Subject: New aircraft for close-in film work

We sell specialist camera aircraft through dealers. Film crews keep asking them for one that flies a box cinema camera close to actors and walls. Please design us a ducted six-inch quadcopter for first-person flying. We expect to sell 600 a year.

It carries a camera of up to 1.5 kg, roughly a 100 mm cube, on the standard 1/4-20 tripod thread (ISO 1222), and supplies it with 12 V at up to 2.5 A. The operator sets the camera by hand anywhere from level to 20 degrees nose-up. At most a tenth of the rotors' vibration in a hover may reach it. The pilot's own camera is the 20 mm wide kind with two M2 screws a side, 6.3 mm apart, and needs up to 35 degrees of tilt. Its 12 W video transmitter measures 30.5 x 32.5 x 14.5 mm. A video fault must not stop the aircraft flying.

Crews use six-cell packs, 22.2 V with an XT90 plug, up to 0.8 kg, 145 mm long and 45 mm tall, and change them without tools. Take-off mass with the heaviest camera and pack should stay within 3.5 kg. At 3.5 kg it should hover on 920 W. We need 23 N of thrust from each rotor at full throttle.

With camera and pack off but antennas on, it must fit a case of 440 x 410 x 210 mm inside. It has to survive an 8 g landing on all four feet at full load, and knocks against walls. It flies in dry weather only.

Dealers do the repairs with hand tools and don't want a different spare for every corner. The shop price is about €2,200, which leaves us about €900 to build each aircraft, electronics included.

**Design reasoning**

The mass target worries me first. Camera and pack take 2.3 kg of the 3.5, which leaves 1.2 kg for four motors, four ducts, a frame and the electronics. I expect to miss that, so I size the structure for what I really expect to fly: 1.65 + 1.5 + 0.8 = 3.95 kg. An 8 g landing then puts 8 x 9.81 x 3.95 / 4 = 78 N on each leg, and I use 80 N. The other load case is 23 N upward at each motor.

**Where the bay and the camera go**

Ducts and electronics compete for width and height. I could set the ducts close together and stack the bay above them. That lifts the camera mount by the bay's 35 mm and a 3 mm plate, and the front of the fully tilted tray goes from 186 to 224 mm above the floor, out of the case. So the bay lies between the ducts, at their own level. The motors stand 218 mm apart across and 179 mm along, which leaves a waist of 51 mm for the plates and 10 mm between front and rear ducts.

Slinging the camera underneath would clear its view, but a 100 mm camera and its mount need the deck about 120 mm up instead of 62. The antenna tips reach 126 mm above the deck's underside, so the height would be 246 mm. The camera rides on top and the pack hangs below. The price is that the camera mount covers part of the rotor discs.

**Arms and legs that keep their shape**

Each motor stands on two spokes of the bottom plate, 10 wide and 4 thick, with a section modulus of 26.7 mm³. At full thrust each carries 11.5 N over about 65 mm: 28 MPa. In phenolic laminate (8 GPa) it would sag 2.5 mm, more than half the propeller's tip gap; in 7075-T6 it is 0.27 mm. The landing decides it. If one spoke took a whole leg's 80 N at 85 mm, it would see 255 MPa, which breaks phenolic and is half of 7075's yield. That sum leaves out the deck behind the spoke, only 1 mm thick between its ribs, which has to be worked out before release. Carbon laminate would save roughly 0.1 kg, but its sheet and tool costs work against €900. So the bottom plate and legs are 7075, and the lightly loaded plates are phenolic laminate. Pockets 3 mm deep lighten the deck; the nuts keep seats of full thickness.

A leg is two 2.5 mm plates hooked on tabs of the arm, with a TPU foot between them that lands almost under the motor.

**Ducts as guards, not as frame**

A moulded duct could carry the motor, but then a cracked guard grounds the motor too. Mine only slides over two standoffs between the plates. It is the same piece at all four corners, so 2,400 a year share one polycarbonate mould, and the dealer stocks one spare. The bore leaves about 4.3 mm round the blade tips. The wall drops to about 20 mm high outboard, where it only has to cover the blades. One slide in the mould forms two windows in the inboard wall, and at the nose they let air from the duct onto the video transmitter. Foam on the outside takes the scuffs.

**Rotors**

The propeller sits straight on an outrunner motor, since a reducer would add mass and wear. At 3.5 kg each rotor lifts 8.6 N, for which I estimate 15,200 rpm and 0.12 N m. At 3.95 kg that becomes 0.135 N m, against 0.15 continuous. For 23 N it scales to 0.12 x 23 / 8.6 = 0.32 N m, against a peak of 0.33, and at 0.006 N m an ampere draws 53 A from an 80 A controller channel. The channel has room, but the torque comes within 3% of the motor's peak on an estimate, so 23 N isn't shown.

The wound stator, magnets and 685 bearings are bought. Base and bell are turned and milled from 7075. The titanium shaft slides through both bearings, so no fitting force passes their balls, and an O-ring under the lower one preloads them. Thrust pulls up through that ring, so its creep needs a test.

**A camera that floats**

A powered gimbal would steady the picture better, but I have no mass for it. The tray pivots at the rear on two M4 screws, and two more clamp it in curved slots 80 mm ahead. The tripod screw can stand 45 mm ahead of the pivot. Then an 8 g landing asks each clamp to hold 118 x 45 / 80 / 2 = 33 N. A screw tightened to 1 kN grips about 150 N at a friction of 0.15.

The whole mount stands on six hollow silicone dampers. At an estimated 22 N/mm each, under 1.65 kg, it resonates at 45 Hz. The rotors hover at 253 Hz, so about 3% should get through. A domed washer on each damper keeps the camera captive if the silicone tears.

**Changing packs**

Straps round the deck would have to pass through the wiring. Instead the pack is strapped to a plate with two keyholes, which goes over headed studs and slides 20 mm aft until two sprung levers close on its catch. Squeezing them frees it.

**Power and wiring**

The pack feeds a four-in-one speed controller in the middle of the bay, with the flight controller on silicone grommets above it. The video transmitter has its own converter and fuse, so a fault there leaves the flight supply alone. A 12 V, 3 A regulator in a vented box at the tail feeds the cinema camera. Three phase wires run from each motor along one arm, under a clear cover and through a notch in the duct.

**Making and building it**

The plates are routed, with inside corners rounded for a 2 mm cutter. Standoffs and studs are turned, and the small brackets milled. At 600 sets a year I don't want moulds for the holders and the power box, so they are printed in PA12.

Assembly starts on the bottom plate: studs, plug, electronics and latch, then the motors before the legs cover their screws. Standoffs, nose, ducts and tail follow. The top plate comes with the camera base already on it; its leads have 70 mm of slack, so they are plugged in while it is held clear. Tray, antennas and propellers go on last. To change a duct, the dealer unplugs the power box, takes out fourteen top screws and lifts the lid.

**Against the brief**

- Case: met. 395 x 365 x 188 mm, at both ends of the tray's tilt.
- Take-off mass: missed. My budget of 1,466 g for the empty aircraft already gives 3.77 kg; my sum of the pieces is nearer 1.65 kg and gives 3.95. Within 3.5 kg, camera and pack together may weigh about 1.85 kg. I see no cheap way to shed the 0.45 kg, so a question to you: may it take off at 3.95 kg, or do we sell it with that 1.85 kg limit?
- 1.5 kg camera: carried, but with the heaviest pack only above the advised mass. A 100 mm cube fits between the cheeks, which stand 106 mm apart.
- 920 W hover at 3.5 kg: to be tested. The shafts take 4 x 0.12 x 1,592 rad/s = 764 W, and cinema camera, video unit and other electronics up to 46 W, so motors and controller must reach at least 764 / 874 = 87%. If they don't, the motor or propeller must change.
- 23 N a rotor: not shown. It has to be measured in the duct, under the camera mount; if it falls short, the motor needs a higher peak torque.
- Tilt: met. 0 to 25 degrees for the cinema camera, 0 to 40 for the pilot's. Both are set by hand, once their screws are loosened with a hexagon key or a screwdriver.
- Camera thread and supply: met, 1/4-20 standing 4.5 mm above its seat, and 12 V at 3 A.
- Vibration, 8 g landing and wall knocks: to be tested.
- Pack: met. There is 53 mm under the pad, and no tool is needed. It must end within 81 mm of the middle, as the latch pins' heads stand 1 mm proud of the pad.
- Pilot's camera and transmitter: met. The cage takes a 20 mm camera with screws 6.3 mm apart, and the cradle has 31 x 33 x 14.7 mm for the transmitter.
- Video fault: met by the separate supply.
- Dry weather: met, but no more than that, as the bay is open for cooling.
- Repair: met for ducts, legs and motors, though a new motor's three wires have to be soldered. Propellers and bumpers come in two hands, and a bent arm costs the whole bottom plate.
- €900: not costed. Pieces, electronics and assembly time have to be priced before release. The phenolic plates, the single duct mould and the printed holders serve it.

Two electrical points stay open. Hover takes a little over 40 A, but full throttle takes well over the XT90's 90 A, so it is for bursts only. The flight controller therefore reads the current from the speed controller's sensor and must be set to pull the throttles back to 90 A before the plug overheats, a limit not yet in the model; a temperature test has to set the time. The motor supply has no fuse, because a blown one would drop the aircraft. But a dead short drops it anyway and can set the pack alight, so before release the plus lead must get a fuse that carries a full-throttle burst and blows on such a short. So far that need is missed. I expect a bolted fuse of about 150 A, which with its lugs is nearly 70 mm long, and the floor between the capacitor and the latch's nut has only 44 mm free. The capacitor and the leads round it have to be laid out anew, and the rating has to be checked against the length of the burst and the packs' short-circuit current. The model doesn't have this fuse.

design.py (build123d, millimetres) builds the pieces and their assembly, and ends with product, the parts list, where each made piece names the folder of its shop programs. Its other words: bodies: what moves as one, the first standing still; joins: how the copies of a body hold; joints: a tree, each at 0 in the pose drawn; after: joints that move first; holds_by: the pair that keeps a setting, or hand, or load; stops: copies that meet at the end of a range; springs: their two ends; cables: drawn only; order: each copy with the way it comes from, and how far; show: about six seconds of the product at work; bends: pressed aside as the other moves; in_place: wound, tied or threaded where it sits; carries: the load of its use; yearly: how many are made in a year; spec: the ratings, loads, sizes and flows of such a product; turn: leaves its place by turning; drives: what moves each axis; tools: tool points with their payload; balances: it walks, flies, swims or balances. Part 1 of 3:

FILE: design.py
"""Ducted 6-inch cinelifter quadcopter. The nose points to -y; +x is the aircraft's left."""
from math import atan, atan2, cos, degrees, hypot, pi, radians, sin, tan

from build123d import *


# ---- Frame
MOTOR_X, MOTOR_Y = 109, 89.5
ARM_ANGLE = degrees(atan2(MOTOR_Y, MOTOR_X))
BOTTOM_T, BAY, PLATE_T = 4, 35, 3
UNDER = 62  # underside of the bottom plate
DECK = UNDER + BOTTOM_T
ROOF = DECK + BAY
TOP = ROOF + PLATE_T
CORNER_R = 1.2  # what a 2 mm router bit leaves
M2_CLOSE, M2_CLEAR, M3_CLEAR, M4_CLEAR, CAMERA_SCREW_CLEAR = 2.2, 2.4, 3.2, 4.2, 6.4
PILOT_22, PILOT_29 = 1.75, 2.3  # for thread-forming screws in nylon
CLINCH_HOLE = {3: 4.2, 4: 5.4}
ARM_W, ARM_L = 10, 88
MOTOR_PAD = [(14, -9), (14, 9), (0, 16.5), (-14, 9), (-14, -9), (0, -16.5)]
MOTOR_PCD = 19
STANDOFF_D, POST_THREAD, POST_CHAMFER = 5, 8, 0.3
DUCT_POST = (-50.5, 74)  # from the motor's axis, x outward
NOSE_POST, TAIL_POST = (38, -149), (20, 144.5)
CAGE_X, CAGE_TOP_Y, CAGE_FOOT_Y = 14, -138.5, -149.5
EAR_END = [(-51, 83), (-41, 69.5)]  # where the plates' ears end on a duct
STACK = 30.5  # standard board pattern
VIDEO_Y, VIDEO_PATTERN, CRADLE_SCREWS = -106.5, 25.5, (26, 51)
PLUG_Y, PLUG_SCREW_X, PLUG_BODY = 124.5, 16, (23, 11.5)
FEED_Y, FEED_HOLE = 138, 5
DECK_POCKET_DEPTH, DECK_POCKET_R, DECK_RIM, DECK_RIB, DECK_BOSS_R = 3, 2.5, 6, 4, 5
DECK_FIELDS = [(49, -75, 107), (10.5, -126, -97)]  # the pocketed parts of the deck: half width, from y, to y
DECK_LAND = (-8, 40, 25)  # seat of the capacitor and the fuse: from x, to x, length
LAMP_Y, LAMP_PITCH, BUZZER_Y, BUZZER_SCREW, PORT_Y, PORT_SCREW = -120, 20, -92, (5, -6), 85, (14, -9)

# ---- Ducts; heights from the bottom plate's underside
BORE_R, INBOARD_R, OUTBOARD_R = 80.5, 83, 84.5
DUCT_GAP = 0.3
DUCT_CORNER_R, BOSS_R, FAIRING_X = 14, 4.3, -14
DUCT_PARTING, DRAFT, DUCT_LIP_R = 35, 0.6, 0.9
FAIRING_CORE = [(-52.8, 63.5), (-52.8, 69.4), (-47.8, 69.9), (-45.8, 73), (-46.2, 77.2), (-25, 80.9), (-25, 78.5), (-33, 75.7), (-41.5, 71.4)]
DUCT_TOP = [(-15, 41.2, 80), (27, 38, 80)]
DUCT_BOTTOM = [(-26, 1.5, 15), (-1, 12.8, 60), (27, 18, 50)]
DUCT_WINDOWS = [(-12.25, 18.5), (7.25, 13.5)]  # middle, width
WINDOW_Z, WINDOW_H, NOTCH_H = 14.75, 9.5, 8.5
BUMPER_T, FOAM_T, FOAM_BEND_R = 4, 3, DUCT_CORNER_R + OUTBOARD_R - BORE_R
FOAM_TOP = [(-15, 38.8, 80), (27, 36.2, 80)]
FOAM_BOTTOM = [(-46, 4.2, 3), (-41, 2.3, 3), (-25, 2.3, 12), (0, 13.8, 60), (25, 19.5, 12)]
WAIST_END = 21  # the bumper ends here and the waist pad begins

# ---- Legs, along the arm from the motor's axis
LEG_T, LEG_LEAN = 2.5, 30
LEG_KNEE, LEG_TOP_SCREW, LEG_SCREW_PITCH = (-18, -20), (-36.5, 13), 38
TABS, TAB_W, TAB_PLAY = (-41, -31), 6, 0.2
COVER_AT, COVER_L, COVER_H, COVER_SKIRT = -62, 15, 3.9, 1.5

# ---- Motor, size 3110; heights from the deck
STATOR_D, STATOR_H, STATOR_Z, COLUMN_D = 31, 10, 6.8, 14
TEETH, POLES = 12, 14
BEARING_BORE, BEARING_D, BEARING_W = 5, 11, 5  # 685
LOWER_BEARING_Z, UPPER_BEARING_Z = 2.6, 12
BELL_D, BELL_BORE, BELL_Z, BELL_ROOF, BELL_TOP = 36, 34.4, 6, 18.8, 21.2
COLLAR_H, SHAFT_SEAT, SHAFT_TOP, SHAFT_THREAD = 0.8, 6, 37, 10
SHAFT_END, SHAFT_WASHER_D, SHAFT_WASHER_T = 1.8, 7, 0.8
PROP_PITCH, HUB_D, HUB_H, PROP_NUT_H = 101.6, 13, 7, 6.2
PROP_HOLE = [(2.53, 0), (2.6, HUB_H)]
WELL_AT, WELL_D, WELL_DRILL, WELL_DEPTH = -4.5, 2.6, 2.2, 0.8  # under the hub, opposite each blade
WELL_POINT = WELL_DEPTH + WELL_DRILL / 2 / tan(radians(118 / 2))
# radius, chord, thickness, height of the chord's middle, sweep
BLADE = [(4.5, 8.5, 3.6, 3.2, 0), (11, 11.5, 3, 4.2, 0), (19, 16, 2.3, 4.8, 0.3), (28, 18.5, 1.9, 5.1, 0.6), (42, 17.2, 1.6, 4.9, 0.6),
         (56, 13.5, 1.4, 4.2, 0), (68, 9, 1.3, 3.7, -1), (76, 5, 1.1, 3.4, -2)]
CAMBER, ROOT_PITCH = 0.04, 31
TRAILING_EDGE = 0.8
NACA = {0.5: 0.2969, 1: -0.126, 2: -0.3516, 3: 0.2843, 4: -0.1036}  # four-digit thickness: power of the chord's share, factor
# x side, y side, hand (+1 anticlockwise from above), angle of the first blade
ROTORS = {"front left": (1, -1, 1, 87), "front right": (-1, -1, -1, 34), "rear right": (-1, 1, 1, 87), "rear left": (1, 1, -1, 34)}

# ---- Camera mount
DAMPER_H, DAMPER_D, DAMPER_NECK, DAMPER_LIP, SLEEVE_D = 6, 17, 13, 1.8, 8
DAMPER_WALL, DAMPER_WEB, DAMPER_SQUEEZE = 1.5, 0.8, 0.3
DAMPERS = [(35, 25), (-35, 25), (-35, -25), (35, -25), (0, 66), (0, -66)]
BASE_Z = TOP + DAMPER_H
BASE_TOP = BASE_Z + PLATE_T
DOME_SEAT = 12.8
CHEEK_X, CHEEK_T = 53, 4
BRACKET_L, BRACKET_W, BRACKET_FOOT, BRACKET_PITCH, LUG_T, LUG_R = 25.5, 8, 3, 17.5, 4, 4.5
LOW_EYE, HIGH_EYE = 6, 8.5
TAPPED_LUG_T = 5.5
# eye's height, lug's thickness and offset, M4 thread or bore
LOW_BRACKET, HIGH_BRACKET = (LOW_EYE, TAPPED_LUG_T, (BRACKET_W - TAPPED_LUG_T) / 2, 4), (HIGH_EYE, LUG_T, 0, 4.1)
PIVOT_BRACKET = (HIGH_EYE, TAPPED_LUG_T, (LUG_T - TAPPED_LUG_T) / 2, 4)
PIVOT_Y, CHEEK_SCREW_Y = 25, -25
PIVOT_Z = BASE_TOP + HIGH_EYE
CLAMP_REACH, TILT, TILT_MAX = 80, 15, 25
TICK_STEP, TICK_L, TICK_W, TICK_DEPTH = 5, 4, 1, 0.2  # the tilt scale
LOW_X, HIGH_X, TRAY_HIGH_X = CHEEK_X - BRACKET_W / 2, CHEEK_X - LUG_T / 2, CHEEK_X - 1.5 * LUG_T
CAMERA_SCREW_Y, CAMERA_SCREW_PITCH, QUARTER_INCH = -30, 15, 6.35
PAD_T, POCKET_DEPTH = 4, 1.5  # the pads hold camera and pack clear of the screw heads beside them, so they stand higher than flush
PAD_TOP = PLATE_T - POCKET_DEPTH + PAD_T  # from the tray's underside
TRAY_POCKET = [(10, 2), (26, 2), (33, -5), (33, -13), (24.5, -21.5), (24.5, -68.5), (17.5, -72), (10, -68.5)]

# ---- Nose; heights from the bottom plate's underside
CAGE_LEVELS = (10, 12, 16, 17.5)  # x of the camera ear, the rim and the screw bosses
EYE_Y, EYE_Z, EYE_PITCH, EYE_TILT, EYE_TILT_MAX = -158, 25.7, 6.3, 10, 40
EYE_HOLE, WAVE_WASHER_T = 2.3, 0.5
BAR_Y, BAR_Z = -168, 10.8

# ---- Battery plate and latch; heights from the bottom plate's underside
SLED_Z, STUD_X, SLED_TRAVEL, STUD_NECK, STOP_Y = -5, 35, 20, 3.9, -91.5
SLED_PLAY, TONGUE_LIFT = 0.4, 0.3
CATCH_SCREW, CATCH_T, CATCH_EAR_T, TONGUE_TIP = (9.5, 74.5), 3.5, 1.8, 101.5
LATCH_MOUTH = (10, 83)  # the cover's edge that the tongue passes
RAMP_H, RAMP_ANGLE, RAMP_OVER = 1.1, 30, 0.5  # lead-ins on tongue and cover
# A rubber rest on the plate's nose and one over the tongue level the plate, and press it on the studs' heads once it is home
REST_D, REST_H, NOSE_REST_Y, TONGUE_REST_Y = 8, 2.2, -61.5, 96.5
DOWEL, DOWEL_D, DOWEL_L = (5.5, 112), 2, 8
LATCH_PIN, PIN_D, LATCH_SCREW_Y, LATCH_SWING = (16, 85), 5, 112, 16
LEVER_T, LEVER_Z, LATCH_COVER_T = 4.5, -4.75, 2
SPRING_Y, TAIL_X = 103.7, 11
SPRING_EYE, EYE_SPOT_D, EYE_WEB = (TAIL_X - LATCH_PIN[0] + 1.6, SPRING_Y - LATCH_PIN[1]), 4, 1.2  # on a lever

# ---- Tail, antennas and power box
GPS_AT, GPS_TILT, GPS_SIZE = (175.8, 26.3), 48, (19, 6)
GPS_SCREWS = [(164.3, 24.3), (170, 16)]
TAIL_INNER, TAIL_CHEEK_T, TAIL_WEB_T = 12.5, 3.5, 2.5
TIE_Y, TIE_Z = TAIL_POST[1] - TAIL_WEB_T / 2, ROOF - 6
FORK_X, FORK_EAR_T, T_AT, T_BODY_D, T_LEAN = 13, 1.5, (161.3, -24.7), 5.2, 30
SMA_AT, ANTENNA_LEAN, SMA_PITCH, SMA_FLANGE_T = (86, 7), 45, 12.2, 1.6  # x, height above the roof
HOLDER_SCREWS = [(x, y) for x in (55, 61.5) for y in (-4, 4)]
BOX_Y, BOX_SIZE, BOX_H, BOX_FLOOR, BOX_WALL, BOX_SCREW = 115, 44, 24, 2.5, 1.6, 14.5
BOX_VENTS = [(0, 8, 8, 22), (14, -3, 3, 12), (-14, -3, 3, 12)]  # x, y, width, length
BOX_EARS = [(18.5, -27), (-18.5, -27), (0, 25.6)]
BOARD_T, XT30_X, XT30_Z, XT30_H, XT30_PITCH, XT30_WINDOW = 1.6, 6.3, 11.7, 5.2, 5, (11, 6)
REGULATOR_Z = XT30_Z + XT30_H / 2  # the sockets hang under the board, which puts plus outboard on both
BOX_POST_R, BOX_SCREW_Z = 2.6, 5.5
ESC_H, NUT_H, GROMMET_FLANGE, FC_SIZE = 9, 2.4, 2.2, 40
ESC_Z = DECK + NUT_H
GROMMET_Z = ESC_Z + ESC_H + NUT_H
FC_Z = GROMMET_Z + GROMMET_FLANGE
CRADLE_FLOOR = 6
FUSE_AT, FUSE_D, FUSE_L = (16.5, 40), 6, 24

SIDES = (1, -1)
QUADRANTS = [(sx, sy) for sx, sy, _, _ in ROTORS.values()]
DUCT_POSTS = [(sx * (MOTOR_X + DUCT_POST[0]), sy * MOTOR_Y + k * DUCT_POST[1]) for sx, sy in QUADRANTS for k in SIDES]
ON_BASE = (Align.CENTER, Align.CENTER, Align.MIN)
HANGING = (Align.CENTER, Align.CENTER, Align.MAX)


# ---------------------------------------------------------------- sketch helpers
def pair(x, *rest):
    return [(x, *rest), (-x, *rest)]


def both(half):
    """The corners of a right half, and their mirror images."""
    return half + [(-p[0], *p[1:]) for p in reversed(half) if p[0]]


def polar(r, angle, centre=(0, 0)):
    return centre[0] + r * cos(radians(angle)), centre[1] + r * sin(radians(angle))


def outline(corners, r=0):
    """A polygon with corners rounded to r; a corner (x, y, radius) has its own."""
    if sum(a[0] * b[1] - a[1] * b[0] for a, b in zip(corners, corners[1:] + corners[:1])) < 0:
        corners = corners[::-1]
    with BuildSketch() as shape:
        Polygon(*[p[:2] for p in corners], align=None)
        for x, y, *own in corners:
            if radius := own[0] if own else r:
                fillet(shape.vertices().sort_by_distance((x, y, 0))[0], radius)
    return shape.sketch


def sharp(plan):
    """The corners of the sketch being built that are not yet rounded."""
    found = []
    for wire in plan.wires():
        edges = wire.order_edges()
        found += [plan.vertices().sort_by_distance(a @ 1)[0] for a, b in zip(edges, [*edges[1:], edges[0]]) if (a % 1).get_angle(b % 0) > 5]
    return found


def turned(profile):
    """A solid of revolution about z from (radius, z) corners."""
    with BuildPart() as part:
        with BuildSketch(Plane.XZ):
            add(outline(profile))
        revolve(axis=Axis.Z)
    return part.part


def arm_frame(sx, sy):
    """At a motor's axis, x along its arm."""
    return Pos(sx * MOTOR_X, sy * MOTOR_Y) * Rot(0, 0, degrees(atan2(sy * MOTOR_Y, sx * MOTOR_X)))


def on_leg(along, across=0):
    """A point of a leg, measured from its middle screw."""
    return polar(across, LEG_LEAN, polar(along, LEG_LEAN - 90, LEG_KNEE))


def ear_end(sy, k):
    return [(MOTOR_X + x, sy * MOTOR_Y + k * y) for x, y in EAR_END]


POSTS = DUCT_POSTS + pair(*NOSE_POST) + pair(*TAIL_POST)
LEG_SCREWS = [LEG_TOP_SCREW, LEG_KNEE, on_leg(LEG_SCREW_PITCH)]
MOTOR_SCREWS = [polar(MOTOR_PCD / 2, 45 + 90 * k) for k in range(4)]
STACK_SCREWS = [(sx * STACK / 2, sy * STACK / 2) for sx, sy in QUADRANTS]
CRADLE_HOLES = [(sx * CRADLE_SCREWS[0] / 2, sy * CRADLE_SCREWS[1] / 2) for sx, sy in QUADRANTS]
SMALL_SCREWS = [(0, LAMP_Y + k * LAMP_PITCH / 2) for k in SIDES] + pair(BUZZER_SCREW[0], BUZZER_Y + BUZZER_SCREW[1]) + pair(PORT_SCREW[0], PORT_Y + PORT_SCREW[1])
BOX_SCREWS = [(sx * BOX_SCREW, sy * BOX_SCREW) for sx, sy in QUADRANTS]
BASE_SCREWS = [(s * x, y + k * BRACKET_PITCH / 2) for x, y in ((LOW_X, CHEEK_SCREW_Y), (HIGH_X, PIVOT_Y)) for s in SIDES for k in SIDES]
TRAY_FRONT_SCREWS = [(s * LOW_X, -CLAMP_REACH + k * BRACKET_PITCH / 2) for s in SIDES for k in SIDES]
TRAY_REAR_SCREWS = [(s * TRAY_HIGH_X, k * BRACKET_PITCH / 2) for s in SIDES for k in SIDES]
FRONT_EAR = [(30, -145.5), (30, -149), (37.5, -156.5), (42, -156.5), (*ear_end(-1, -1)[0], 3), (*ear_end(-1, -1)[1], 0), (*ear_end(-1, 1)[1], 0)]
REAR_EAR = [(*ear_end(1, -1)[1], 0), (*ear_end(1, 1)[1], 0), (*ear_end(1, 1)[0], 3), (35.5, 150)]


# ---------------------------------------------------------------- frame plates
def deck_pockets():
    """They lighten the bay's floor between a rim, a spine and a rib in line with each arm. Every nut keeps a seat of full thickness."""
    with BuildSketch() as plan:
        for x, y0, y1 in DECK_FIELDS:
            add(outline(both([(x, y0), (x, y1)])))
        with Locations([arm_frame(*q) for q in QUADRANTS]):
            Circle(INBOARD_R + DUCT_GAP + DECK_RIM, mode=Mode.SUBTRACT)
            Rectangle(hypot(MOTOR_X, MOTOR_Y), DECK_RIB, align=(Align.MAX, Align.CENTER), mode=Mode.SUBTRACT)
        add(outline(both([(DECK_RIB / 2, STOP_Y), (DECK_RIB / 2, LATCH_SCREW_Y)])), mode=Mode.SUBTRACT)
        with Locations(STACK_SCREWS + pair(*LATCH_PIN)):
            Circle(DECK_BOSS_R, mode=Mode.SUBTRACT)
        for s in SIDES:
            SlotArc(Edge.make_line((s * STUD_X, 0), (s * MOTOR_X, 0)), 2 * DECK_BOSS_R, mode=Mode.SUBTRACT)
        x0, x1, length = DECK_LAND
        with Locations((x0, CAPACITOR_Y)):
            Rectangle(x1 - x0, length, align=Align.MIN, mode=Mode.SUBTRACT)
        fillet(sharp(plan), DECK_POCKET_R)
    return plan.sketch


def make_bottom_plate():
    with BuildPart() as part:
        with BuildSketch() as plan:
            add(outline(both([(9, -152), (11, -154), (19, -154, 3), (19, -138.5), (23, -138.5), *FRONT_EAR,
                              (60, -9.2), (55, -9.2), (55, 9.2), (60, 9.2), *REAR_EAR]), 1.5))
            with Locations([(sx * MOTOR_X, sy * MOTOR_Y) for sx, sy in QUADRANTS]):
                Circle(INBOARD_R + DUCT_GAP, mode=Mode.SUBTRACT)
            for sx, sy in QUADRANTS:
                with Locations(arm_frame(sx, sy)):
                    add(outline(MOTOR_PAD, 3))
                    for turn in (0, -2 * ARM_ANGLE * sx * sy):  # the arm and its brace
                        Rectangle(ARM_L, ARM_W, rotation=turn, align=(Align.MAX, Align.CENTER))
            fillet(sharp(plan), CORNER_R)
            with Locations([arm_frame(*q) * Pos(u, 0) for q in QUADRANTS for u in TABS]):
                Rectangle(TAB_W, ARM_W + 2 * LEG_T)
                with GridLocations(TAB_W + 1.5, ARM_W + 1.5, 2, 2):  # corner reliefs
                    Circle(1.1, mode=Mode.SUBTRACT)
            with Locations((0, PLUG_Y)):
                RectangleRounded(PLUG_BODY[0] + 0.6, PLUG_BODY[1] + 0.6, 1.5, mode=Mode.SUBTRACT)
        extrude(amount=BOTTOM_T)
        with BuildSketch(Plane.XY.offset(BOTTOM_T)):
            add(deck_pockets())
        extrude(amount=-DECK_POCKET_DEPTH, mode=Mode.SUBTRACT)
        with Locations([arm_frame(*q) for q in QUADRANTS]):
            Hole(6.5 / 2)
            with Locations(MOTOR_SCREWS):
                Hole(M3_CLEAR / 2)
        with Locations(POSTS + pair(CAGE_X, CAGE_FOOT_Y) + pair(STUD_X, 0) + pair(*LATCH_PIN) + pair(PLUG_SCREW_X, PLUG_Y) + [(0, STOP_Y), (0, LATCH_SCREW_Y)]):
            Hole(M3_CLEAR / 2)
        with Locations((0, FEED_Y)):
            Hole(FEED_HOLE / 2)
        with Locations(pair(*DOWEL)):
            Hole((DOWEL_D + 0.1) / 2)
        with Locations((0, VIDEO_Y)), GridLocations(VIDEO_PATTERN, VIDEO_PATTERN, 2, 2):
            Hole(2 / 2)
        with Locations([Pos(x, y) * Rot(180, 0, 0) for x, y in STACK_SCREWS]):
            CounterSinkHole(M3_CLEAR / 2, 6.72 / 2, counter_sink_angle=90)
        with Locations([Pos(x, VIDEO_Y + y) * Rot(180, 0, 0) for x, y in CRADLE_HOLES]):
            CounterSinkHole(M2_CLEAR / 2, 4.48 / 2, counter_sink_angle=90)
    return part.part


def box_vents():
    """Air from the bay passes up through these slots, round the regulator and out through the cover's roof."""
    with BuildSketch() as plan:
        for x, y, width, length in BOX_VENTS:
            with Locations((x, y)):
                RectangleRounded(width, length, CORNER_R)
    return plan.sketch


def make_top_plate():
    with BuildPart() as part:
        with BuildSketch() as plan:
            add(outline(both([(8, -140.5), (10.5, -142.5), (18, -142.5), (20.5, -140.5), (25, -140.5), *FRONT_EAR,
                              (60, -9.2), (65, -6.5), (65, 6.5), (60, 9.2), *REAR_EAR, (12, 150), (8, 146.5)]), 1.5))
            with Locations([(sx * MOTOR_X, sy * MOTOR_Y) for sx, sy in QUADRANTS]):
                Circle(INBOARD_R + DUCT_GAP, mode=Mode.SUBTRACT)
            fillet(sharp(plan), CORNER_R)
            for s in SIDES:  # strap slots
                add(outline([(s * 10.5, -130), (s * 15.5, -126), (s * 15.5, -92), (s * 10.5, -88)], CORNER_R), mode=Mode.SUBTRACT)
            with Locations((0, LAMP_Y)):  # the status lamp shines through a plain window
                RectangleRounded(4, 14, CORNER_R, mode=Mode.SUBTRACT)
            with Locations((0, BOX_Y)):
                add(box_vents(), mode=Mode.SUBTRACT)
            with Locations((0, PORT_Y)):
                add(outline(both([(0, -7), (6, -3.5), (6, 3.5), (0, 7)]), 1.5), mode=Mode.SUBTRACT)
        extrude(amount=PLATE_T)
        with Locations(POSTS + pair(CAGE_X, CAGE_TOP_Y)):
            Hole(M3_CLEAR / 2)
        with Locations(SMALL_SCREWS):
            Hole(M2_CLOSE / 2)
        with Locations([(s * x, y) for s in SIDES for x, y in HOLDER_SCREWS]):
            Hole(M2_CLEAR / 2)
        with Locations(DAMPERS):
            Hole(CLINCH_HOLE[4] / 2)
        with Locations([(x, BOX_Y + y) for x, y in BOX_EARS]):
            Hole(CLINCH_HOLE[3] / 2)
        with Locations((0, BUZZER_Y)):
            Hole(6.5 / 2)
        with GridLocations(96, 32, 2, 2):
            Hole(5.4 / 2)
    return part.part


def make_leg_plate():
    with BuildPart() as part:
        with BuildSketch():
            add(outline([(-48, -7), (-48, 5), (-42.5, 8.5, 3), (-42, 17.5, 5), (*on_leg(-38.5, 7.6), 7), (*on_leg(43.5, 5.3), 2.5),
                         (*on_leg(43.5, -5.3), 2.5), (*on_leg(-19.1, -7.1), 4)], 2))
            add(outline([on_leg(5.5, -2.8), on_leg(7.5, 2.8), on_leg(33, 2.2), on_leg(33, -2.2)], 1.5), mode=Mode.SUBTRACT)
            add(outline([on_leg(-16, -3.3), on_leg(-12.5, 3.3), on_leg(-4.8, 3.2), on_leg(-6.5, -3.2)], CORNER_R), mode=Mode.SUBTRACT)
            with Locations([(u, BOTTOM_T / 2) for u in TABS]):
                Rectangle(TAB_W + TAB_PLAY, BOTTOM_T + TAB_PLAY, mode=Mode.SUBTRACT)
                with GridLocations(TAB_W + TAB_PLAY - 1.5, BOTTOM_T + TAB_PLAY - 1.5, 2, 2):  # corner reliefs
                    Circle(1.1, mode=Mode.SUBTRACT)
        extrude(amount=LEG_T)
        with Locations(LEG_SCREWS):
            Hole(M3_CLEAR / 2)
    return part.part


def make_base_plate():
    half = [(9.5, 75.5, 9), (9.5, 60, 3), (22.5, 47.5), (47.5, 47.5), (55.5, 39.5), (55.5, -7), (52.7, -10), (52.7, -42.5), (47.5, -47.5),
            (22.5, -47.5), (9.5, -60, 3), (9.5, -75.5, 9)]
    with BuildPart() as part:
        extrude(outline(both(half), 2), amount=PLATE_T)
        with Locations(DAMPERS):
            Hole(DAMPER_NECK / 2)
        with Locations(BASE_SCREWS):
            Hole(M3_CLEAR / 2)
    return part.part


SLOT_R, SLOT_LEVEL = hypot(CLAMP_REACH, HIGH_EYE - LOW_EYE), 180 - degrees(atan((HIGH_EYE - LOW_EYE) / CLAMP_REACH))
TICKS = [[polar(SLOT_R + 6 + k * (TICK_L - TICK_W) / 2, SLOT_LEVEL - tilt) for k in SIDES] for tilt in range(0, TILT_MAX + 1, TICK_STEP)]


def make_cheek(hand=1):
    """About the tray's pivot: x aft, y up. The scale is on its outer face."""
    ear_r, foot = 10, -HIGH_EYE
    with BuildPart() as part:
        with BuildSketch() as plan:
            with BuildLine():
                CenterArc((0, 0), SLOT_R, SLOT_LEVEL, -TILT_MAX)
            ear = SlotArc(plan.consolidate_edges(), 2 * ear_r, mode=Mode.PRIVATE)
            slot = SlotArc(plan.consolidate_edges(), M4_CLEAR, mode=Mode.PRIVATE)
            plan.pending_edges.clear()
            add(ear)
            add(outline([(-86, -5.5), (-81.5, -11, 2), (-44, -11, 2), (-40.5, foot + 0.2), (-15, foot + 0.2), (-13, -5.2), (4, -5.2), (4, 6), (-55, 6), (-70, 22), (-86, 5)]))
            Circle(8.7)
            with Locations((0, -5.2)):
                Rectangle(24, 6, align=(Align.CENTER, Align.MAX), mode=Mode.SUBTRACT)
            fillet(sharp(plan), CORNER_R)
            add(slot, mode=Mode.SUBTRACT)
        extrude(amount=CHEEK_T)
        with Locations((0, 0), (CHEEK_SCREW_Y - PIVOT_Y, LOW_EYE - HIGH_EYE)):
            Hole(M4_CLEAR / 2)
        with BuildSketch(Plane.XY.offset(CHEEK_T)):
            for ends in TICKS:
                SlotArc(Edge.make_line(*ends), TICK_W)
        extrude(amount=-TICK_DEPTH, mode=Mode.SUBTRACT)
        if hand < 0:
            mirror(about=Plane.XY, mode=Mode.REPLACE)
    return part.part


def make_right_cheek():
    return make_cheek(-1)


def make_tray():
    half = [(7.5, 11), (12, 15.5), (48.5, 15.5), (52.7, 11.5), (52.7, -11.5), (45.5, -18.5), (36, -18.5), (36, -38.5), (52.7, -55), (52.7, -91),
            (49, -94.7), (30, -94.7), (30, -121.5), (24.5, -127), (13.5, -127), (7.5, -121)]
    with BuildPart() as part:
        with BuildSketch():
            add(outline(both(half), 2))
            for s in SIDES:
                add(outline([(s * 4, -77.5), (s * 13, -82.5), (s * 13, -119), (s * 4, -114.5)], 2), mode=Mode.SUBTRACT)
                add(outline([(s * x, y) for x, y in [(22, -83.5), (38, -74), (38, -57), (31, -50), (31, -70), (22, -75)]], CORNER_R), mode=Mode.SUBTRACT)
            with Locations(pair(25, 9.5) + pair(30, -89.5)):  # for 20 mm straps
                SlotOverall(22.5, 2.5, mode=Mode.SUBTRACT)
            with Locations(pair(24, -109.5)):
                SlotOverall(23, 3, rotation=90, mode=Mode.SUBTRACT)
        extrude(amount=PLATE_T)
        with BuildSketch(Plane.XY.offset(PLATE_T)):
            for s in SIDES:
                add(outline([(s * x, y) for x, y in TRAY_POCKET], 2))
        extrude(amount=-POCKET_DEPTH, mode=Mode.SUBTRACT)
        with Locations(TRAY_FRONT_SCREWS):
            Hole(M3_CLEAR / 2)
        with Locations([(x, y, PLATE_T) for x, y in TRAY_REAR_SCREWS]):
            CounterSinkHole(M3_CLEAR / 2, 6.72 / 2, counter_sink_angle=90)
        with Locations([(0, CAMERA_SCREW_Y + k * CAMERA_SCREW_PITCH) for k in (-1, 0, 1)]):  # clear a 1/4-20 UNC screw
            Hole(CAMERA_SCREW_CLEAR / 2)
    return part.part


def make_tray_pad():
    with BuildPart() as part:
        with BuildSketch():
            add(outline(TRAY_POCKET, 2))
            offset(amount=-0.5)
        extrude(amount=PAD_T)
    return part.part


def sled_eye():
    return outline(both([(0, -17.5), (5, -14.5), (5, -6.5), (0, -3.5)]), 1.5)


def make_battery_plate():
    half = [(4, -68), (8, -64), (22, -64), (30, -56), (30, -8), (38, -8), (42.5, -3.5), (42.5, 12), (45, 15), (45, 24), (39, 30), (30, 30),
            (30, 54), (19, 65), (19, 79)]
    with BuildPart() as part:
        with BuildSketch():
            add(outline(both(half), 2))
            add(sled_eye(), mode=Mode.SUBTRACT)
            for s in SIDES:
                add(outline([(s * 7.5, 6), (s * 17, 1.5), (s * 17, 49), (s * 7.5, 54)], 1.5), mode=Mode.SUBTRACT)
                add(outline([(s * 7.5, -31), (s * 17, -26), (s * 17, -54), (s * 7.5, -58)], 1.5), mode=Mode.SUBTRACT)
            with Locations(pair(23.5, 39.5) + pair(23.5, -39.5)):  # for 20 mm straps
                SlotOverall(22.5, 3, rotation=90, mode=Mode.SUBTRACT)
            with Locations(pair(STUD_X, (SLED_TRAVEL + SLED_PLAY) / 2)):  # keyholes
                SlotCenterToCenter(SLED_TRAVEL, STUD_NECK + SLED_PLAY, rotation=90, mode=Mode.SUBTRACT)
            with Locations(pair(STUD_X, SLED_TRAVEL)):
                Circle(4.5, mode=Mode.SUBTRACT)
        extrude(amount=PLATE_T)
        with Locations(pair(*CATCH_SCREW)):
            Hole(CLINCH_HOLE[3] / 2)
    return part.part


def make_battery_pad():
    with BuildPart() as part:
        with BuildSketch():
            add(outline(both([(7.5, -60), (7.5, -31.5), (17, -26.5), (17, 1), (7.5, 5.5), (7.5, 55), (0, 59)]), 1.5))
            add(sled_eye(), mode=Mode.SUBTRACT)
        extrude(amount=PAD_T)
    return part.part


RAMP_DEPTH = RAMP_H + RAMP_OVER * tan(radians(RAMP_ANGLE))
# A ramp is one flank of a shallow vee: the ends of its root
COVER_RAMP = pair(LATCH_MOUTH[0], LATCH_MOUTH[1] - RAMP_OVER, LATCH_COVER_T - RAMP_DEPTH)
UPPER_RAMP, LOWER_RAMP = (pair(12, TONGUE_TIP + RAMP_OVER, z) for z in (PLATE_T - RAMP_DEPTH, TONGUE_LIFT + RAMP_DEPTH))


def ramp(root, up=1):
    """The vee on that root, open upward or downward, with round ends."""
    half, y, z = root[0]
    height = RAMP_DEPTH + 0.2
    reach = height / tan(radians(RAMP_ANGLE))
    with BuildPart() as part:
        with BuildSketch(Plane.YZ), Locations((y, z)):
            add(outline(both([(0, 0), (reach, up * height)])))
        extrude(amount=half, both=True)
        with Locations([Pos(*end) * Rot(90 - 90 * up, 0, 0) for end in root]):
            Cone(0, reach, height, align=ON_BASE)
    return part.part


def make_latch_cover():
    with BuildPart() as part:
        with BuildSketch():
            add(outline(both([LATCH_MOUTH, (13, 79.8), (22, 79.8), (22, 100), (9, 108), (7.5, 115), (0, 117.5)]), 2))
            with Locations((0, 92)):
                SlotOverall(16, 4, mode=Mode.SUBTRACT)
        extrude(amount=LATCH_COVER_T)
        with Locations(pair(*LATCH_PIN)):
            Hole((PIN_D + 0.2) / 2)
        with Locations((0, LATCH_SCREW_Y)):
            Hole(M3_CLEAR / 2)
        add(ramp(COVER_RAMP), mode=Mode.SUBTRACT)
    return part.part


# ---------------------------------------------------------------- ducts and foam
FAIRING_SLOPE = degrees(atan2(OUTBOARD_R - BOSS_R - DUCT_POST[1], FAIRING_X - DUCT_POST[0]))
HALF_FLAT = OUTBOARD_R * tan(pi / 8)
FAIRING_START = polar(BOSS_R, 90 + FAIRING_SLOPE, DUCT_POST)
FAIRING_END = (FAIRING_START[0] + (OUTBOARD_R - FAIRING_START[1]) / tan(radians(FAIRING_SLOPE)), OUTBOARD_R)
# the bumper's inner face, from the plate's ear round to the waist
FOAM_PATH = [FAIRING_START, FAIRING_END, (HALF_FLAT, OUTBOARD_R), (OUTBOARD_R, HALF_FLAT), (OUTBOARD_R, -HALF_FLAT), (HALF_FLAT, -OUTBOARD_R), (WAIST_END, -OUTBOARD_R)]


def side_view(bottom, top):
    """What lies between a lower and an upper edge, seen along y."""
    return outline([(-100, bottom[0][1]), *bottom, (100, bottom[-1][1]), (100, top[-1][1]), *top[::-1], (-100, top[0][1])])


def duct_outside():
    x = DUCT_POST[0] - BOSS_R
    half = [(OUTBOARD_R, HALF_FLAT, FOAM_BEND_R), (HALF_FLAT, OUTBOARD_R, FOAM_BEND_R), (*FAIRING_END, FOAM_BEND_R),
            (x, FAIRING_START[1] + (x - FAIRING_START[0]) * tan(radians(FAIRING_SLOPE)), BOSS_R)]
    with BuildSketch() as plan:
        add(outline(half + [(px, -py, r) for px, py, r in reversed(half)]))
        Circle(INBOARD_R)
        fillet(sharp(plan), 2)
    return plan.sketch


def duct_bore():
    flat = BORE_R * tan(pi / 8)
    with BuildSketch() as plan:
        add(outline([(0, -BORE_R, 0), (flat, -BORE_R), (BORE_R, -flat), (BORE_R, flat), (flat, BORE_R), (0, BORE_R, 0)], DUCT_CORNER_R))
        Circle(BORE_R)
    return plan.sketch


def duct_windows():
    """The room that the mould's slide takes in the inboard wall."""
    with BuildPart() as part:
        with BuildSketch(Plane.YZ.offset(-90)):
            for middle, width in DUCT_WINDOWS:
                with Locations((middle, WINDOW_Z)):
                    RectangleRounded(width + 0.4, WINDOW_H + 0.4, 1.7)
        extrude(amount=15, taper=1)
    return part.part


def duct_post_holes():
    """Two tapered pins that meet halfway up each standoff."""
    with BuildPart() as part:
        with Locations([Pos(DUCT_POST[0], k * DUCT_POST[1], BOTTOM_T + BAY / 2) * Rot(turn, 0, 0) for k in SIDES for turn in (0, 180)]):
            Cone(STANDOFF_D / 2 + 0.1, STANDOFF_D / 2 + 0.28, BAY / 2, align=ON_BASE)
    return part.part


def make_duct():
    """x outward from the motor's axis. One piece serves all four corners."""
    parting, outside = Plane.XY.offset(DUCT_PARTING), duct_outside()
    with BuildPart() as part:
        for height in (8, -DUCT_PARTING):
            extrude(parting * outside, amount=height, taper=DRAFT)
        for height in (8, -DUCT_PARTING):
            with BuildSketch(parting.offset(height)):
                add(duct_bore())
                offset(amount=abs(height) * tan(radians(DRAFT)))
            extrude(amount=-height, taper=DRAFT, mode=Mode.SUBTRACT)
        extrude(Plane.XZ * side_view(DUCT_BOTTOM, DUCT_TOP), amount=100, both=True, mode=Mode.INTERSECT)
        lip = part.edges().filter_by(lambda edge: min(v.Z for v in edge.vertices()) > DUCT_TOP[-1][1] - 0.01)
        fillet(lip - lip.filter_by(Axis.Y).filter_by(lambda edge: edge.length < 10), DUCT_LIP_R)
        for z, height in ((BOTTOM_T + BAY, 4), (BOTTOM_T, -4)):  # seats for the plates' ears
            with BuildSketch(Plane.XY.offset(z + height)):
                (x0, y0), (x1, y1) = [(x + 0.4, y) for x, y in EAR_END]
                add(outline([(x0, y0), (x1, y1), (x1, -y1), (x0, -y0), (-61, -y0), (-61, y0)]))
                Circle(INBOARD_R, mode=Mode.SUBTRACT)
            extrude(amount=-height, taper=1, mode=Mode.SUBTRACT)
        for k in SIDES:
            with BuildSketch():  # the fairing is cored from below
                add(outline([(x, k * y) for x, y in FAIRING_CORE], 0.7))
            extrude(amount=BOTTOM_T + BAY - 2.5, taper=DRAFT, mode=Mode.SUBTRACT)
            with BuildSketch(Plane.YZ.rotated((0, 0, k * ARM_ANGLE)).offset(-90)):  # notch for an arm and its wires
                add(outline(both([(ARM_W / 2 + 1.5, 0), (ARM_W / 2 + 1, NOTCH_H)])))
            extrude(amount=14, mode=Mode.SUBTRACT)
        add(duct_post_holes(), mode=Mode.SUBTRACT)
        add(duct_windows(), mode=Mode.SUBTRACT)
    return part.part


def strip(path, bend_r, thickness):
    """A foam strip seen from above: the path is its inner face."""
    with BuildSketch() as plan:
        with BuildLine():
            FilletPolyline(*path, radius=bend_r)
            offset(amount=thickness, side=Side.LEFT)
        make_face()
    return plan.sketch


def make_bumper(hand=1):
    with BuildPart() as part:
        extrude(strip(FOAM_PATH, FOAM_BEND_R, BUMPER_T), amount=45, dir=(0, 0, 1))
        extrude(Plane.XZ * side_view(FOAM_BOTTOM, FOAM_TOP), amount=100, both=True, mode=Mode.INTERSECT)
        if hand < 0:
            mirror(about=Plane.XZ, mode=Mode.REPLACE)
    return part.part


def make_mirrored_bumper():
    return make_bumper(-1)


CORNER_POST = (MOTOR_X + DUCT_POST[0], MOTOR_Y + DUCT_POST[1])
NOSE_PAD_L, NOSE_PAD_ANGLE, TAIL_PAD_R = 44, 41, 6
TAIL_PAD_PATH = [(24.2, 146.8), (36.2, 146.8), polar(1.5, 45, polar(BOSS_R, 135, CORNER_POST))]


def make_nose_pad():
    with BuildPart() as part:
        Box(NOSE_PAD_L, BAY, FOAM_T, align=(Align.MIN, Align.CENTER, Align.MIN))
    return part.part


def make_tail_pad():
    with BuildPart() as part:
        extrude(strip(TAIL_PAD_PATH, TAIL_PAD_R, FOAM_T), amount=BAY / 2, both=True)
    return part.part


WAIST_PAD = [(-52, 4.5), (-24, 4.5, 12), (0, 14.5, 40), (WAIST_END - 0.3, 19), (WAIST_END - 0.3, 37), (-24, 39), (-27, 25), (-52, 25)]


def make_waist_pad():
    with BuildPart() as part:
        extrude(outline(WAIST_PAD, 1), amount=2 * (MOTOR_Y - OUTBOARD_R))
    return part.part


# ---------------------------------------------------------------- legs
FOOT = [(*on_leg(-4.5, 6.5), 2), (*on_leg(46.8, 5.2), 2), (*on_leg(46.8, -5.2), 3.2), (*on_leg(-4.5, -6.5), 2)]


def make_foot():
    """Parted in the middle of its thickness."""
    with BuildPart() as part:
        for k in SIDES:
            extrude(outline(FOOT), amount=k * ARM_W / 2, taper=1)
        for k in SIDES:
            with BuildSketch(Plane.XY.offset(k * ARM_W / 2)):
                add(outline([on_leg(6, -2.8), on_leg(6, 2.8), on_leg(32.5, 2.2), on_leg(32.5, -2.2)], 1.5))
            extrude(amount=-k * ARM_W / 2, taper=1, mode=Mode.SUBTRACT)
        with Locations(LEG_SCREWS[1:]):
            Hole(STANDOFF_D / 2 + 0.05)
    return part.part


def make_post(length, depth):
    """A round standoff, M3 at both ends."""
    r = STANDOFF_D / 2
    with BuildPart() as part:
        Cylinder(r, length, align=ON_BASE)
        chamfer(part.edges().filter_by(GeomType.CIRCLE), POST_CHAMFER)
        with Locations(Pos(0, 0, length), Rot(180, 0, 0)):
            Cylinder(3 / 2, depth, align=HANGING, mode=Mode.SUBTRACT)
    return part.part


def make_standoff():
    return make_post(BAY, POST_THREAD)


def make_leg_spacer():
    return make_post(ARM_W, ARM_W)


def make_cage_bar():
    return make_post(2 * CAGE_LEVELS[1], POST_THREAD)


def make_wire_cover():
    """A clear saddle over the phase wires."""
    with BuildPart() as part:
        with BuildSketch(Plane.XY.offset(-COVER_SKIRT)):
            Rectangle(COVER_L, ARM_W + 2.4)
        extrude(amount=COVER_SKIRT + COVER_H, taper=1)
        fillet(part.faces().sort_by(Axis.Z)[-1].edges().filter_by(Axis.X), 1.5)
        with BuildSketch(Plane.YZ):
            add(outline(both([(ARM_W / 2 + 0.12, -COVER_SKIRT), (ARM_W / 2 + 0.04, COVER_H - 1.1, 0.6)])))
        extrude(amount=COVER_L, both=True, mode=Mode.SUBTRACT)
    return part.part

# ---------------------------------------------------------------- motors
COLUMN_TOP, BASE_FOOT_D, BASE_FOOT_H = UPPER_BEARING_Z + BEARING_W, 27, 4
SEAT_R, LAND_R = (BEARING_D - 0.014) / 2, BEARING_D / 2 - 0.7  # 11 N7
COLUMN = [(COLUMN_D / 2 - 0.3, COLUMN_TOP), (COLUMN_D / 2 - 0.02, COLUMN_TOP - 0.3), (COLUMN_D / 2 - 0.02, STATOR_Z), (8, STATOR_Z), (8, BASE_FOOT_H)]
UPPER_SEAT = [(SEAT_R + 0.3, COLUMN_TOP), (SEAT_R, COLUMN_TOP - 0.3), (SEAT_R, UPPER_BEARING_Z), (LAND_R, UPPER_BEARING_Z)]
LOWER_SEAT = [(SEAT_R + 0.3, 0), (SEAT_R, 0.3), (SEAT_R, LOWER_BEARING_Z + BEARING_W), (LAND_R, LOWER_BEARING_Z + BEARING_W)]


def motor_foot():
    with BuildSketch() as plan:
        Circle(9)
        for angle in (45, 135):
            SlotOverall(BASE_FOOT_D, 6.4, rotation=angle)
        fillet(sharp(plan), 2.5)
    return plan.sketch


def make_motor_base():
    with BuildPart() as part:
        extrude(motor_foot(), amount=BASE_FOOT_H)
        add(turned([(0, COLUMN_TOP), *COLUMN, (0, BASE_FOOT_H)]))
        add(turned([(0, COLUMN_TOP), *UPPER_SEAT, *LOWER_SEAT[::-1], (0, 0)]), mode=Mode.SUBTRACT)
        with Locations(MOTOR_SCREWS):
            Cylinder(3 / 2, BASE_FOOT_H, align=ON_BASE, mode=Mode.SUBTRACT)
    return part.part


SPOKES, BELL_HUB_R, MAGNET_STOP_R = 5, 4.5, BELL_BORE / 2 - 1.2
HUB_Z = COLUMN_TOP + COLLAR_H
RIM_R, RIM_CHAMFER = BELL_D / 2 - 0.15, 0.25
BELL_SKIRT = [(RIM_R - RIM_CHAMFER, BELL_Z), (RIM_R, BELL_Z + RIM_CHAMFER), (BELL_D / 2, BELL_Z + 2)]
BELL_CROWN = [(BELL_D / 2, BELL_ROOF - 1.8), (BELL_D / 2 - 1.4, BELL_ROOF + 1.4), (HUB_D / 2, BELL_TOP)]
BELL_INSIDE = [(BELL_BORE / 2 + 0.2, BELL_Z), (BELL_BORE / 2, BELL_Z + 0.5), (BELL_BORE / 2, STATOR_Z + STATOR_H), (MAGNET_STOP_R, STATOR_Z + STATOR_H)]


def bell_vents():
    with BuildSketch() as plan:
        with PolarLocations(0, SPOKES):
            add(outline([(6.3, 0), polar(15.6, -20), (15.9, 0), polar(15.6, 20)], 1.1))
        with PolarLocations(0, SPOKES, start_angle=180 / SPOKES):
            add(outline([polar(7.6, -17), polar(15.7, -11), polar(15.7, 11), polar(7.6, 17)], 1.1))
    return plan.sketch


def make_bell():
    with BuildPart() as part:
        add(turned([*BELL_SKIRT, *BELL_CROWN, (SHAFT_SEAT / 2, BELL_TOP), (SHAFT_SEAT / 2, HUB_Z), (BELL_HUB_R, HUB_Z), (BELL_HUB_R, BELL_ROOF), (MAGNET_STOP_R, BELL_ROOF), *BELL_INSIDE[::-1]]))
        extrude(Plane.XY.offset(BELL_ROOF) * bell_vents(), amount=4, mode=Mode.SUBTRACT)
    return part.part


SHAFT_R, SHAFT_SEAT_R, COLLAR_R, SHAFT_TAPPED = BEARING_BORE / 2, SHAFT_SEAT / 2 + 0.02, 3.4, 7
FLANGE_R, FLANGE_T = 3.9, 0.5  # the bell is pressed home on this; the collar under it meets only the bearing's inner ring
SLIDING_R, CENTRE_HOLE = SHAFT_R - 0.004, 2  # ground to 5 g6: it slides through both bearings, so no fitting force passes their balls; the O-ring preloads them
JOURNAL = [(SLIDING_R - 0.3, SHAFT_END), (SLIDING_R, SHAFT_END + 0.3), (SLIDING_R, COLUMN_TOP), (COLLAR_R, COLUMN_TOP),
           (COLLAR_R, HUB_Z - FLANGE_T), (FLANGE_R, HUB_Z - FLANGE_T), (FLANGE_R, HUB_Z)]
SPIGOT = [(SHAFT_R - 0.5, SHAFT_TOP), (SHAFT_R, SHAFT_TOP - 0.5), (SHAFT_R, BELL_TOP - 0.2), (SHAFT_SEAT_R - 0.15, BELL_TOP - 0.2),
          (SHAFT_SEAT_R, BELL_TOP - 0.6), (SHAFT_SEAT_R, HUB_Z)]


def make_shaft():
    with BuildPart() as part:
        add(turned([(0, SHAFT_END), *JOURNAL, *SPIGOT[::-1], (CENTRE_HOLE / 2, SHAFT_TOP), (0, SHAFT_TOP - CENTRE_HOLE / 2 / tan(radians(30)))]))
        with Locations((0, 0, SHAFT_END)):
            Cylinder(3 / 2, SHAFT_TAPPED, align=ON_BASE, mode=Mode.SUBTRACT)
    return part.part


def make_shaft_washer():
    return make_ring(M3_CLEAR, SHAFT_WASHER_D, SHAFT_WASHER_T)


def make_stator():
    """Twelve teeth on a yoke, bought wound."""
    with BuildPart() as part:
        with BuildSketch():
            Circle(STATOR_D / 2)
            Circle(STATOR_D / 2 - 1, mode=Mode.SUBTRACT)
            with PolarLocations(STATOR_D / 2, TEETH, start_angle=180 / TEETH):
                Rectangle(3, 1.6, mode=Mode.SUBTRACT)
            with PolarLocations(11.6, TEETH):
                Rectangle(6.4, 2.2)
            Circle(9)
            Circle(COLUMN_D / 2, mode=Mode.SUBTRACT)
        extrude(amount=STATOR_H)
    return part.part


def make_winding():
    with BuildPart() as part:
        for k in range(TEETH):
            with BuildSketch(Plane.YZ.rotated((0, 0, k * 360 / TEETH)).offset(9.4)), Locations((0, STATOR_H / 2)):
                RectangleRounded(4.8, STATOR_H + 3.2, 1.8)
                Rectangle(2.2, STATOR_H, mode=Mode.SUBTRACT)
            extrude(amount=4.8)
        with BuildSketch(Plane.XY.offset(-1.2)):  # the links between the coils
            Circle(9.9)
            Circle(9, mode=Mode.SUBTRACT)
        extrude(amount=0.9)
    return part.part


def make_magnet_ring():
    """Fourteen arc magnets in their steel flux ring."""
    with BuildPart() as part:
        with BuildSketch():
            Circle(BELL_BORE / 2 - 0.55)
            Circle(STATOR_D / 2 + 0.2, mode=Mode.SUBTRACT)
            with PolarLocations(STATOR_D / 2, POLES):
                Rectangle(3, 1.2, mode=Mode.SUBTRACT)
        extrude(amount=STATOR_H)
        add(make_ring(BELL_BORE - 1.1, BELL_BORE - 0.04, STATOR_H))
    return part.part


def blade_line(r, chord, thickness, z, sweep, hand):
    """Trailing edge, middle and leading edge of a section's camber line, as (y, z)."""
    pitch = min(atan(PROP_PITCH / (2 * pi * r)), radians(ROOT_PITCH))
    run, rise = chord / 2 * cos(pitch), chord / 2 * sin(pitch)
    return [(hand * (sweep - run), z - rise), (hand * sweep, z + CAMBER * chord), (hand * (sweep + run), z + rise)]


def aerofoil(row, hand, steps=8):
    """A section's points from its trailing edge over the back, round the nose and along the face, as (y, z)."""
    tail, middle, nose = (Vector(p) for p in blade_line(*row, hand))
    points = []
    for k in range(-steps, steps + 1):
        share = 1 - cos(pi / 2 * k / steps)
        half = 5 * (row[2] - 0.3 * TRAILING_EDGE) * sum(factor * share ** power for power, factor in NACA.items()) + share * TRAILING_EDGE / 2
        camber = nose + (tail - nose) * share + (middle - (nose + tail) / 2) * (4 * share * (1 - share))
        points.append(camber + Vector(0, half if k < 0 else -half))
    return points


def make_propeller(hand=1):
    """6 x 4 inch, three blades, for an M5 shaft; hand +1 turns anticlockwise."""
    with BuildPart() as blade:
        for row in BLADE:
            points = aerofoil(row, hand)
            with BuildSketch(Plane.YZ.offset(row[0])):
                with BuildLine():
                    add(Edge.make_spline(points, parameters=list(range(len(points)))))
                    Line(points[-1], points[0])
                make_face()
        loft()
    with BuildPart() as part:
        add(turned([*PROP_HOLE[::-1], (HUB_D / 2 - 0.05, 0), (HUB_D / 2, HUB_H / 2), (HUB_D / 2 - 0.05, HUB_H)]))
        with PolarLocations(0, 3):
            add(blade.part)
        with PolarLocations(0, 3), Locations((WELL_AT, 0)):  # the gate lies in one well, clear of the bell; the other two keep the balance
            add(turned([(0, 0), (WELL_D / 2, 0), (WELL_DRILL / 2, WELL_DEPTH), (0, WELL_POINT)]), mode=Mode.SUBTRACT)
    return part.part


def make_reverse_propeller():
    return make_propeller(-1)


# ---------------------------------------------------------------- camera mount
def make_bracket(eye, lug_t, lug_x, bore):
    """A T bracket: the foot lies along y on z = 0, the eye along x."""
    with BuildPart() as part:
        with BuildSketch():
            SlotOverall(BRACKET_L, BRACKET_W, rotation=90)
        extrude(amount=BRACKET_FOOT)
        with BuildSketch(Plane.YZ.offset(lug_x)):
            with Locations((0, eye)):
                Circle(LUG_R)
            Rectangle(2 * LUG_R, eye, align=(Align.CENTER, Align.MIN))
        extrude(amount=lug_t / 2, both=True)
        with Locations([(0, k * BRACKET_PITCH / 2) for k in SIDES]):
            Hole(3 / 2)
        with Locations(Pos(0, 0, eye) * Rot(0, 90, 0)):
            Hole(bore / 2)
    return part.part


def make_low_bracket():
    return make_bracket(*LOW_BRACKET)


def make_high_bracket():
    return make_bracket(*HIGH_BRACKET)


def make_pivot_bracket():
    """Tapped for the pivot screw: beside the damper there is no room for a nut."""
    return make_bracket(*PIVOT_BRACKET)


DOME_Z = DAMPER_H + PLATE_T + DAMPER_LIP
DAMPER_BORE = [(SLEEVE_D / 2, DAMPER_H + PLATE_T), (DAMPER_NECK / 2 - DAMPER_WEB, DAMPER_H + PLATE_T), (DAMPER_NECK / 2 - DAMPER_WEB, DAMPER_H - 1),
               (DAMPER_D / 2 - DAMPER_WALL, DAMPER_H - 2), (DAMPER_D / 2 - DAMPER_WALL, 0)]


def make_damper():
    """A hollow bell of 30 Shore A silicone, at its free height. It meets sleeve and dome only through a thin web, which the dome presses down;
    the lip is the rebound stop. 22 N/mm each: the loaded tray floats at about 45 Hz, a fifth of the rotors' speed."""
    r, neck, lip, collar = DAMPER_D / 2, DAMPER_NECK / 2, DAMPER_H + PLATE_T, SLEEVE_D / 2 + DAMPER_WEB
    return turned([*DAMPER_BORE, (r, 0), (r, DAMPER_H), (neck, DAMPER_H), (neck, lip), (r - 0.5, lip), (r - 0.5, lip + DAMPER_WEB), (collar, lip + DAMPER_WEB),
                   (collar, DOME_Z + DAMPER_SQUEEZE), (SLEEVE_D / 2, DOME_Z + DAMPER_SQUEEZE)])


SLEEVE = [(SLEEVE_D / 2 - 0.2, 0), (SLEEVE_D / 2, 0.2), (SLEEVE_D / 2, DOME_Z), (7.8, DOME_Z)]
DOME = [(7.8, DOME_Z + 0.6), (6.5, DOME_Z + 1), (4.8, DOME_SEAT + 1)]
DOME_RECESS = [(4, DOME_SEAT + 1), (4, DOME_SEAT), (M4_CLEAR / 2, DOME_SEAT)]


def make_dome_washer():
    """Its sleeve stands on the top plate and limits the damper's squeeze."""
    return turned([*SLEEVE, *DOME, *DOME_RECESS, (M4_CLEAR / 2, 0)])


KEEPER_GROOVE, KEEPER_MOUTH, KEEPER_D, PAD_SQUEEZE = 5, 4.4, 12, 0.3
KEEPER_T = PAD_TOP - PAD_SQUEEZE - PLATE_T
CAMERA_SCREW_L = PLATE_T + KEEPER_T + 4.5  # ISO 1222: 4.5 above the face that the camera lies on
CAMERA_THREAD_Z = PLATE_T + KEEPER_T + 0.05


def make_camera_screw():
    """1/4-20 UNC tripod screw. It turns freely in the tray, captive under its keeper ring; a 13 mm spanner reaches its head between tray and cheek."""
    r, groove = QUARTER_INCH / 2, KEEPER_GROOVE / 2
    with BuildPart() as part:
        add(turned([(0, -1), (9, -1), (9, 0), (r - 0.1, 0), (r - 0.1, PLATE_T), (groove, PLATE_T), (groove, CAMERA_THREAD_Z), (r, CAMERA_THREAD_Z),
                    (r, CAMERA_SCREW_L - 0.5), (r - 0.5, CAMERA_SCREW_L), (0, CAMERA_SCREW_L)]))
        with BuildSketch():
            RegularPolygon(13 / 2, 6, major_radius=False)
        extrude(amount=-4.5)
    return part.part


def make_keeper_ring():
    """A nylon clip on the screw's neck. The camera lands on it once the pads have given, so that the screw clamps the tray and doesn't bend it."""
    with BuildPart() as part:
        with BuildSketch():
            Circle(KEEPER_D / 2)
            Circle(KEEPER_GROOVE / 2 + 0.05, mode=Mode.SUBTRACT)
            add(outline(both([(KEEPER_MOUTH / 2, 0), (KEEPER_MOUTH / 2, -KEEPER_GROOVE / 2), (KEEPER_GROOVE / 2 + 0.3, -KEEPER_D / 2)])), mode=Mode.SUBTRACT)
        extrude(amount=KEEPER_T)
    return part.part


# ---------------------------------------------------------------- nose
CAGE_HOLES = [(CAGE_X, CAGE_TOP_Y, BOTTOM_T + BAY, -1, 7.5), (CAGE_X, CAGE_FOOT_Y, BOTTOM_T, 1, 6.5)]  # M3: mouth, way in z, depth
CAGE_WINDOW = [(-160.5, 33.5), (-150, 33.5), (-144.5, 29.5), (-144.5, 25.5), (-149.5, 22), (-149.5, 15), (-156, 15), (-156, 7), (-160, 7), (-168, 19), (-167.5, 23)]
CAGE_BEVEL = 0.8


def make_cage_side(hand=1):
    ear, inner, outer, boss = CAGE_LEVELS
    roof = BOTTOM_T + BAY
    with BuildPart() as part:
        with BuildSketch(Plane.YZ.offset(inner)):
            add(outline([(-134.5, roof), (-144.2, roof), (-144.2, roof + PLATE_T, 0.5), (-160.5, roof + PLATE_T), (-172.5, 23), (-172.5, 11), (-162, 0.5), (-155.5, 0.5), (-155.5, BOTTOM_T),
                         (-145.5, BOTTOM_T), (-145.5, 20), (-134.5, 28)], 1.1))
            add(outline(CAGE_WINDOW, 1.1), mode=Mode.SUBTRACT)
        extrude(amount=outer - inner)
        chamfer(part.faces().sort_by(Axis.X)[-1].inner_wires()[0].edges(), CAGE_BEVEL)
        with BuildSketch(Plane.YZ.offset(ear)):
            add(outline([(-169.5, 18.5), (-169.5, 23), (-164, 31.5), (-160, 29), (-154.5, 28.5), (-154.5, 17), (-159, 15.5), (-166, 15.5)], 1.5))
            with BuildLine():
                swing = CenterArc((EYE_Y, EYE_Z), EYE_PITCH, -90, -EYE_TILT_MAX)
            SlotArc(swing, EYE_HOLE, mode=Mode.SUBTRACT)
            with Locations((EYE_Y, EYE_Z)):
                Circle(EYE_HOLE / 2, mode=Mode.SUBTRACT)
        extrude(amount=inner - ear)
        with BuildSketch(Plane.YZ.offset(ear + 0.5)):  # screw bosses
            with Locations((CAGE_TOP_Y, roof - 5.25)):
                RectangleRounded(8, 10.5, 1.1)
            with Locations((CAGE_FOOT_Y, BOTTOM_T + 4.75)):
                RectangleRounded(8, 9.5, 1.1)
        extrude(amount=boss - ear - 0.5)
        with Locations(Pos(0, BAR_Y, BAR_Z) * Rot(0, 90, 0)):
            Hole(M3_CLEAR / 2)
        for *mouth, way_in, depth in CAGE_HOLES:
            with Locations(tuple(mouth)):
                Cylinder(3 / 2, depth, align=ON_BASE if way_in > 0 else HANGING, mode=Mode.SUBTRACT)
        if hand < 0:
            mirror(about=Plane.YZ, mode=Mode.REPLACE)
    return part.part


def make_right_cage_side():
    return make_cage_side(-1)


def make_nose_camera():
    """20 mm digital FPV camera, about its upper screw."""
    with BuildPart() as part:
        with Locations((0, 3.6, -EYE_PITCH / 2)):
            Box(2 * CAGE_LEVELS[0], 14.2, 19.5)
        fillet(part.edges().filter_by(Axis.Y), 2)
        with Locations(Pos(0, -3.5, -EYE_PITCH / 2) * Rot(90, 0, 0)):
            add(turned([(0, 0), (7.2, 0), (7.2, 2), (9, 2.5), (9, 6.5), (8.5, 7), (7.4, 7), (7.4, 6.2), (3.5, 6.8), (0, 7)]))
        with Locations([(0, -10.5, -EYE_PITCH / 2 + k * 9) for k in SIDES]):  # scallops in the lens hood
            Box(9, 2.4, 2, mode=Mode.SUBTRACT)
        with Locations([Pos(s * CAGE_LEVELS[0], 0, z) * Rot(0, s * 90, 0) for s in SIDES for z in (0, -EYE_PITCH)]):
            Cylinder(1, 4, align=HANGING, mode=Mode.SUBTRACT)
    return part.part


VIDEO_SIZE = (30.5, 32.5, 14.5)


def make_video_unit():
    with BuildPart() as part:
        Box(*VIDEO_SIZE, align=ON_BASE)
        fillet(part.edges().filter_by(Axis.Z), 3)
        with Locations((0, 0, VIDEO_SIZE[2])), GridLocations(4, 0, 6, 1):
            Box(1.6, 22, 1, align=HANGING, mode=Mode.SUBTRACT)
        with Locations(Pos(VIDEO_SIZE[0] / 2, 4, 4) * Rot(0, 90, 0)):  # USB-C
            Box(3.2, 9, 8, mode=Mode.SUBTRACT)
    return part.part
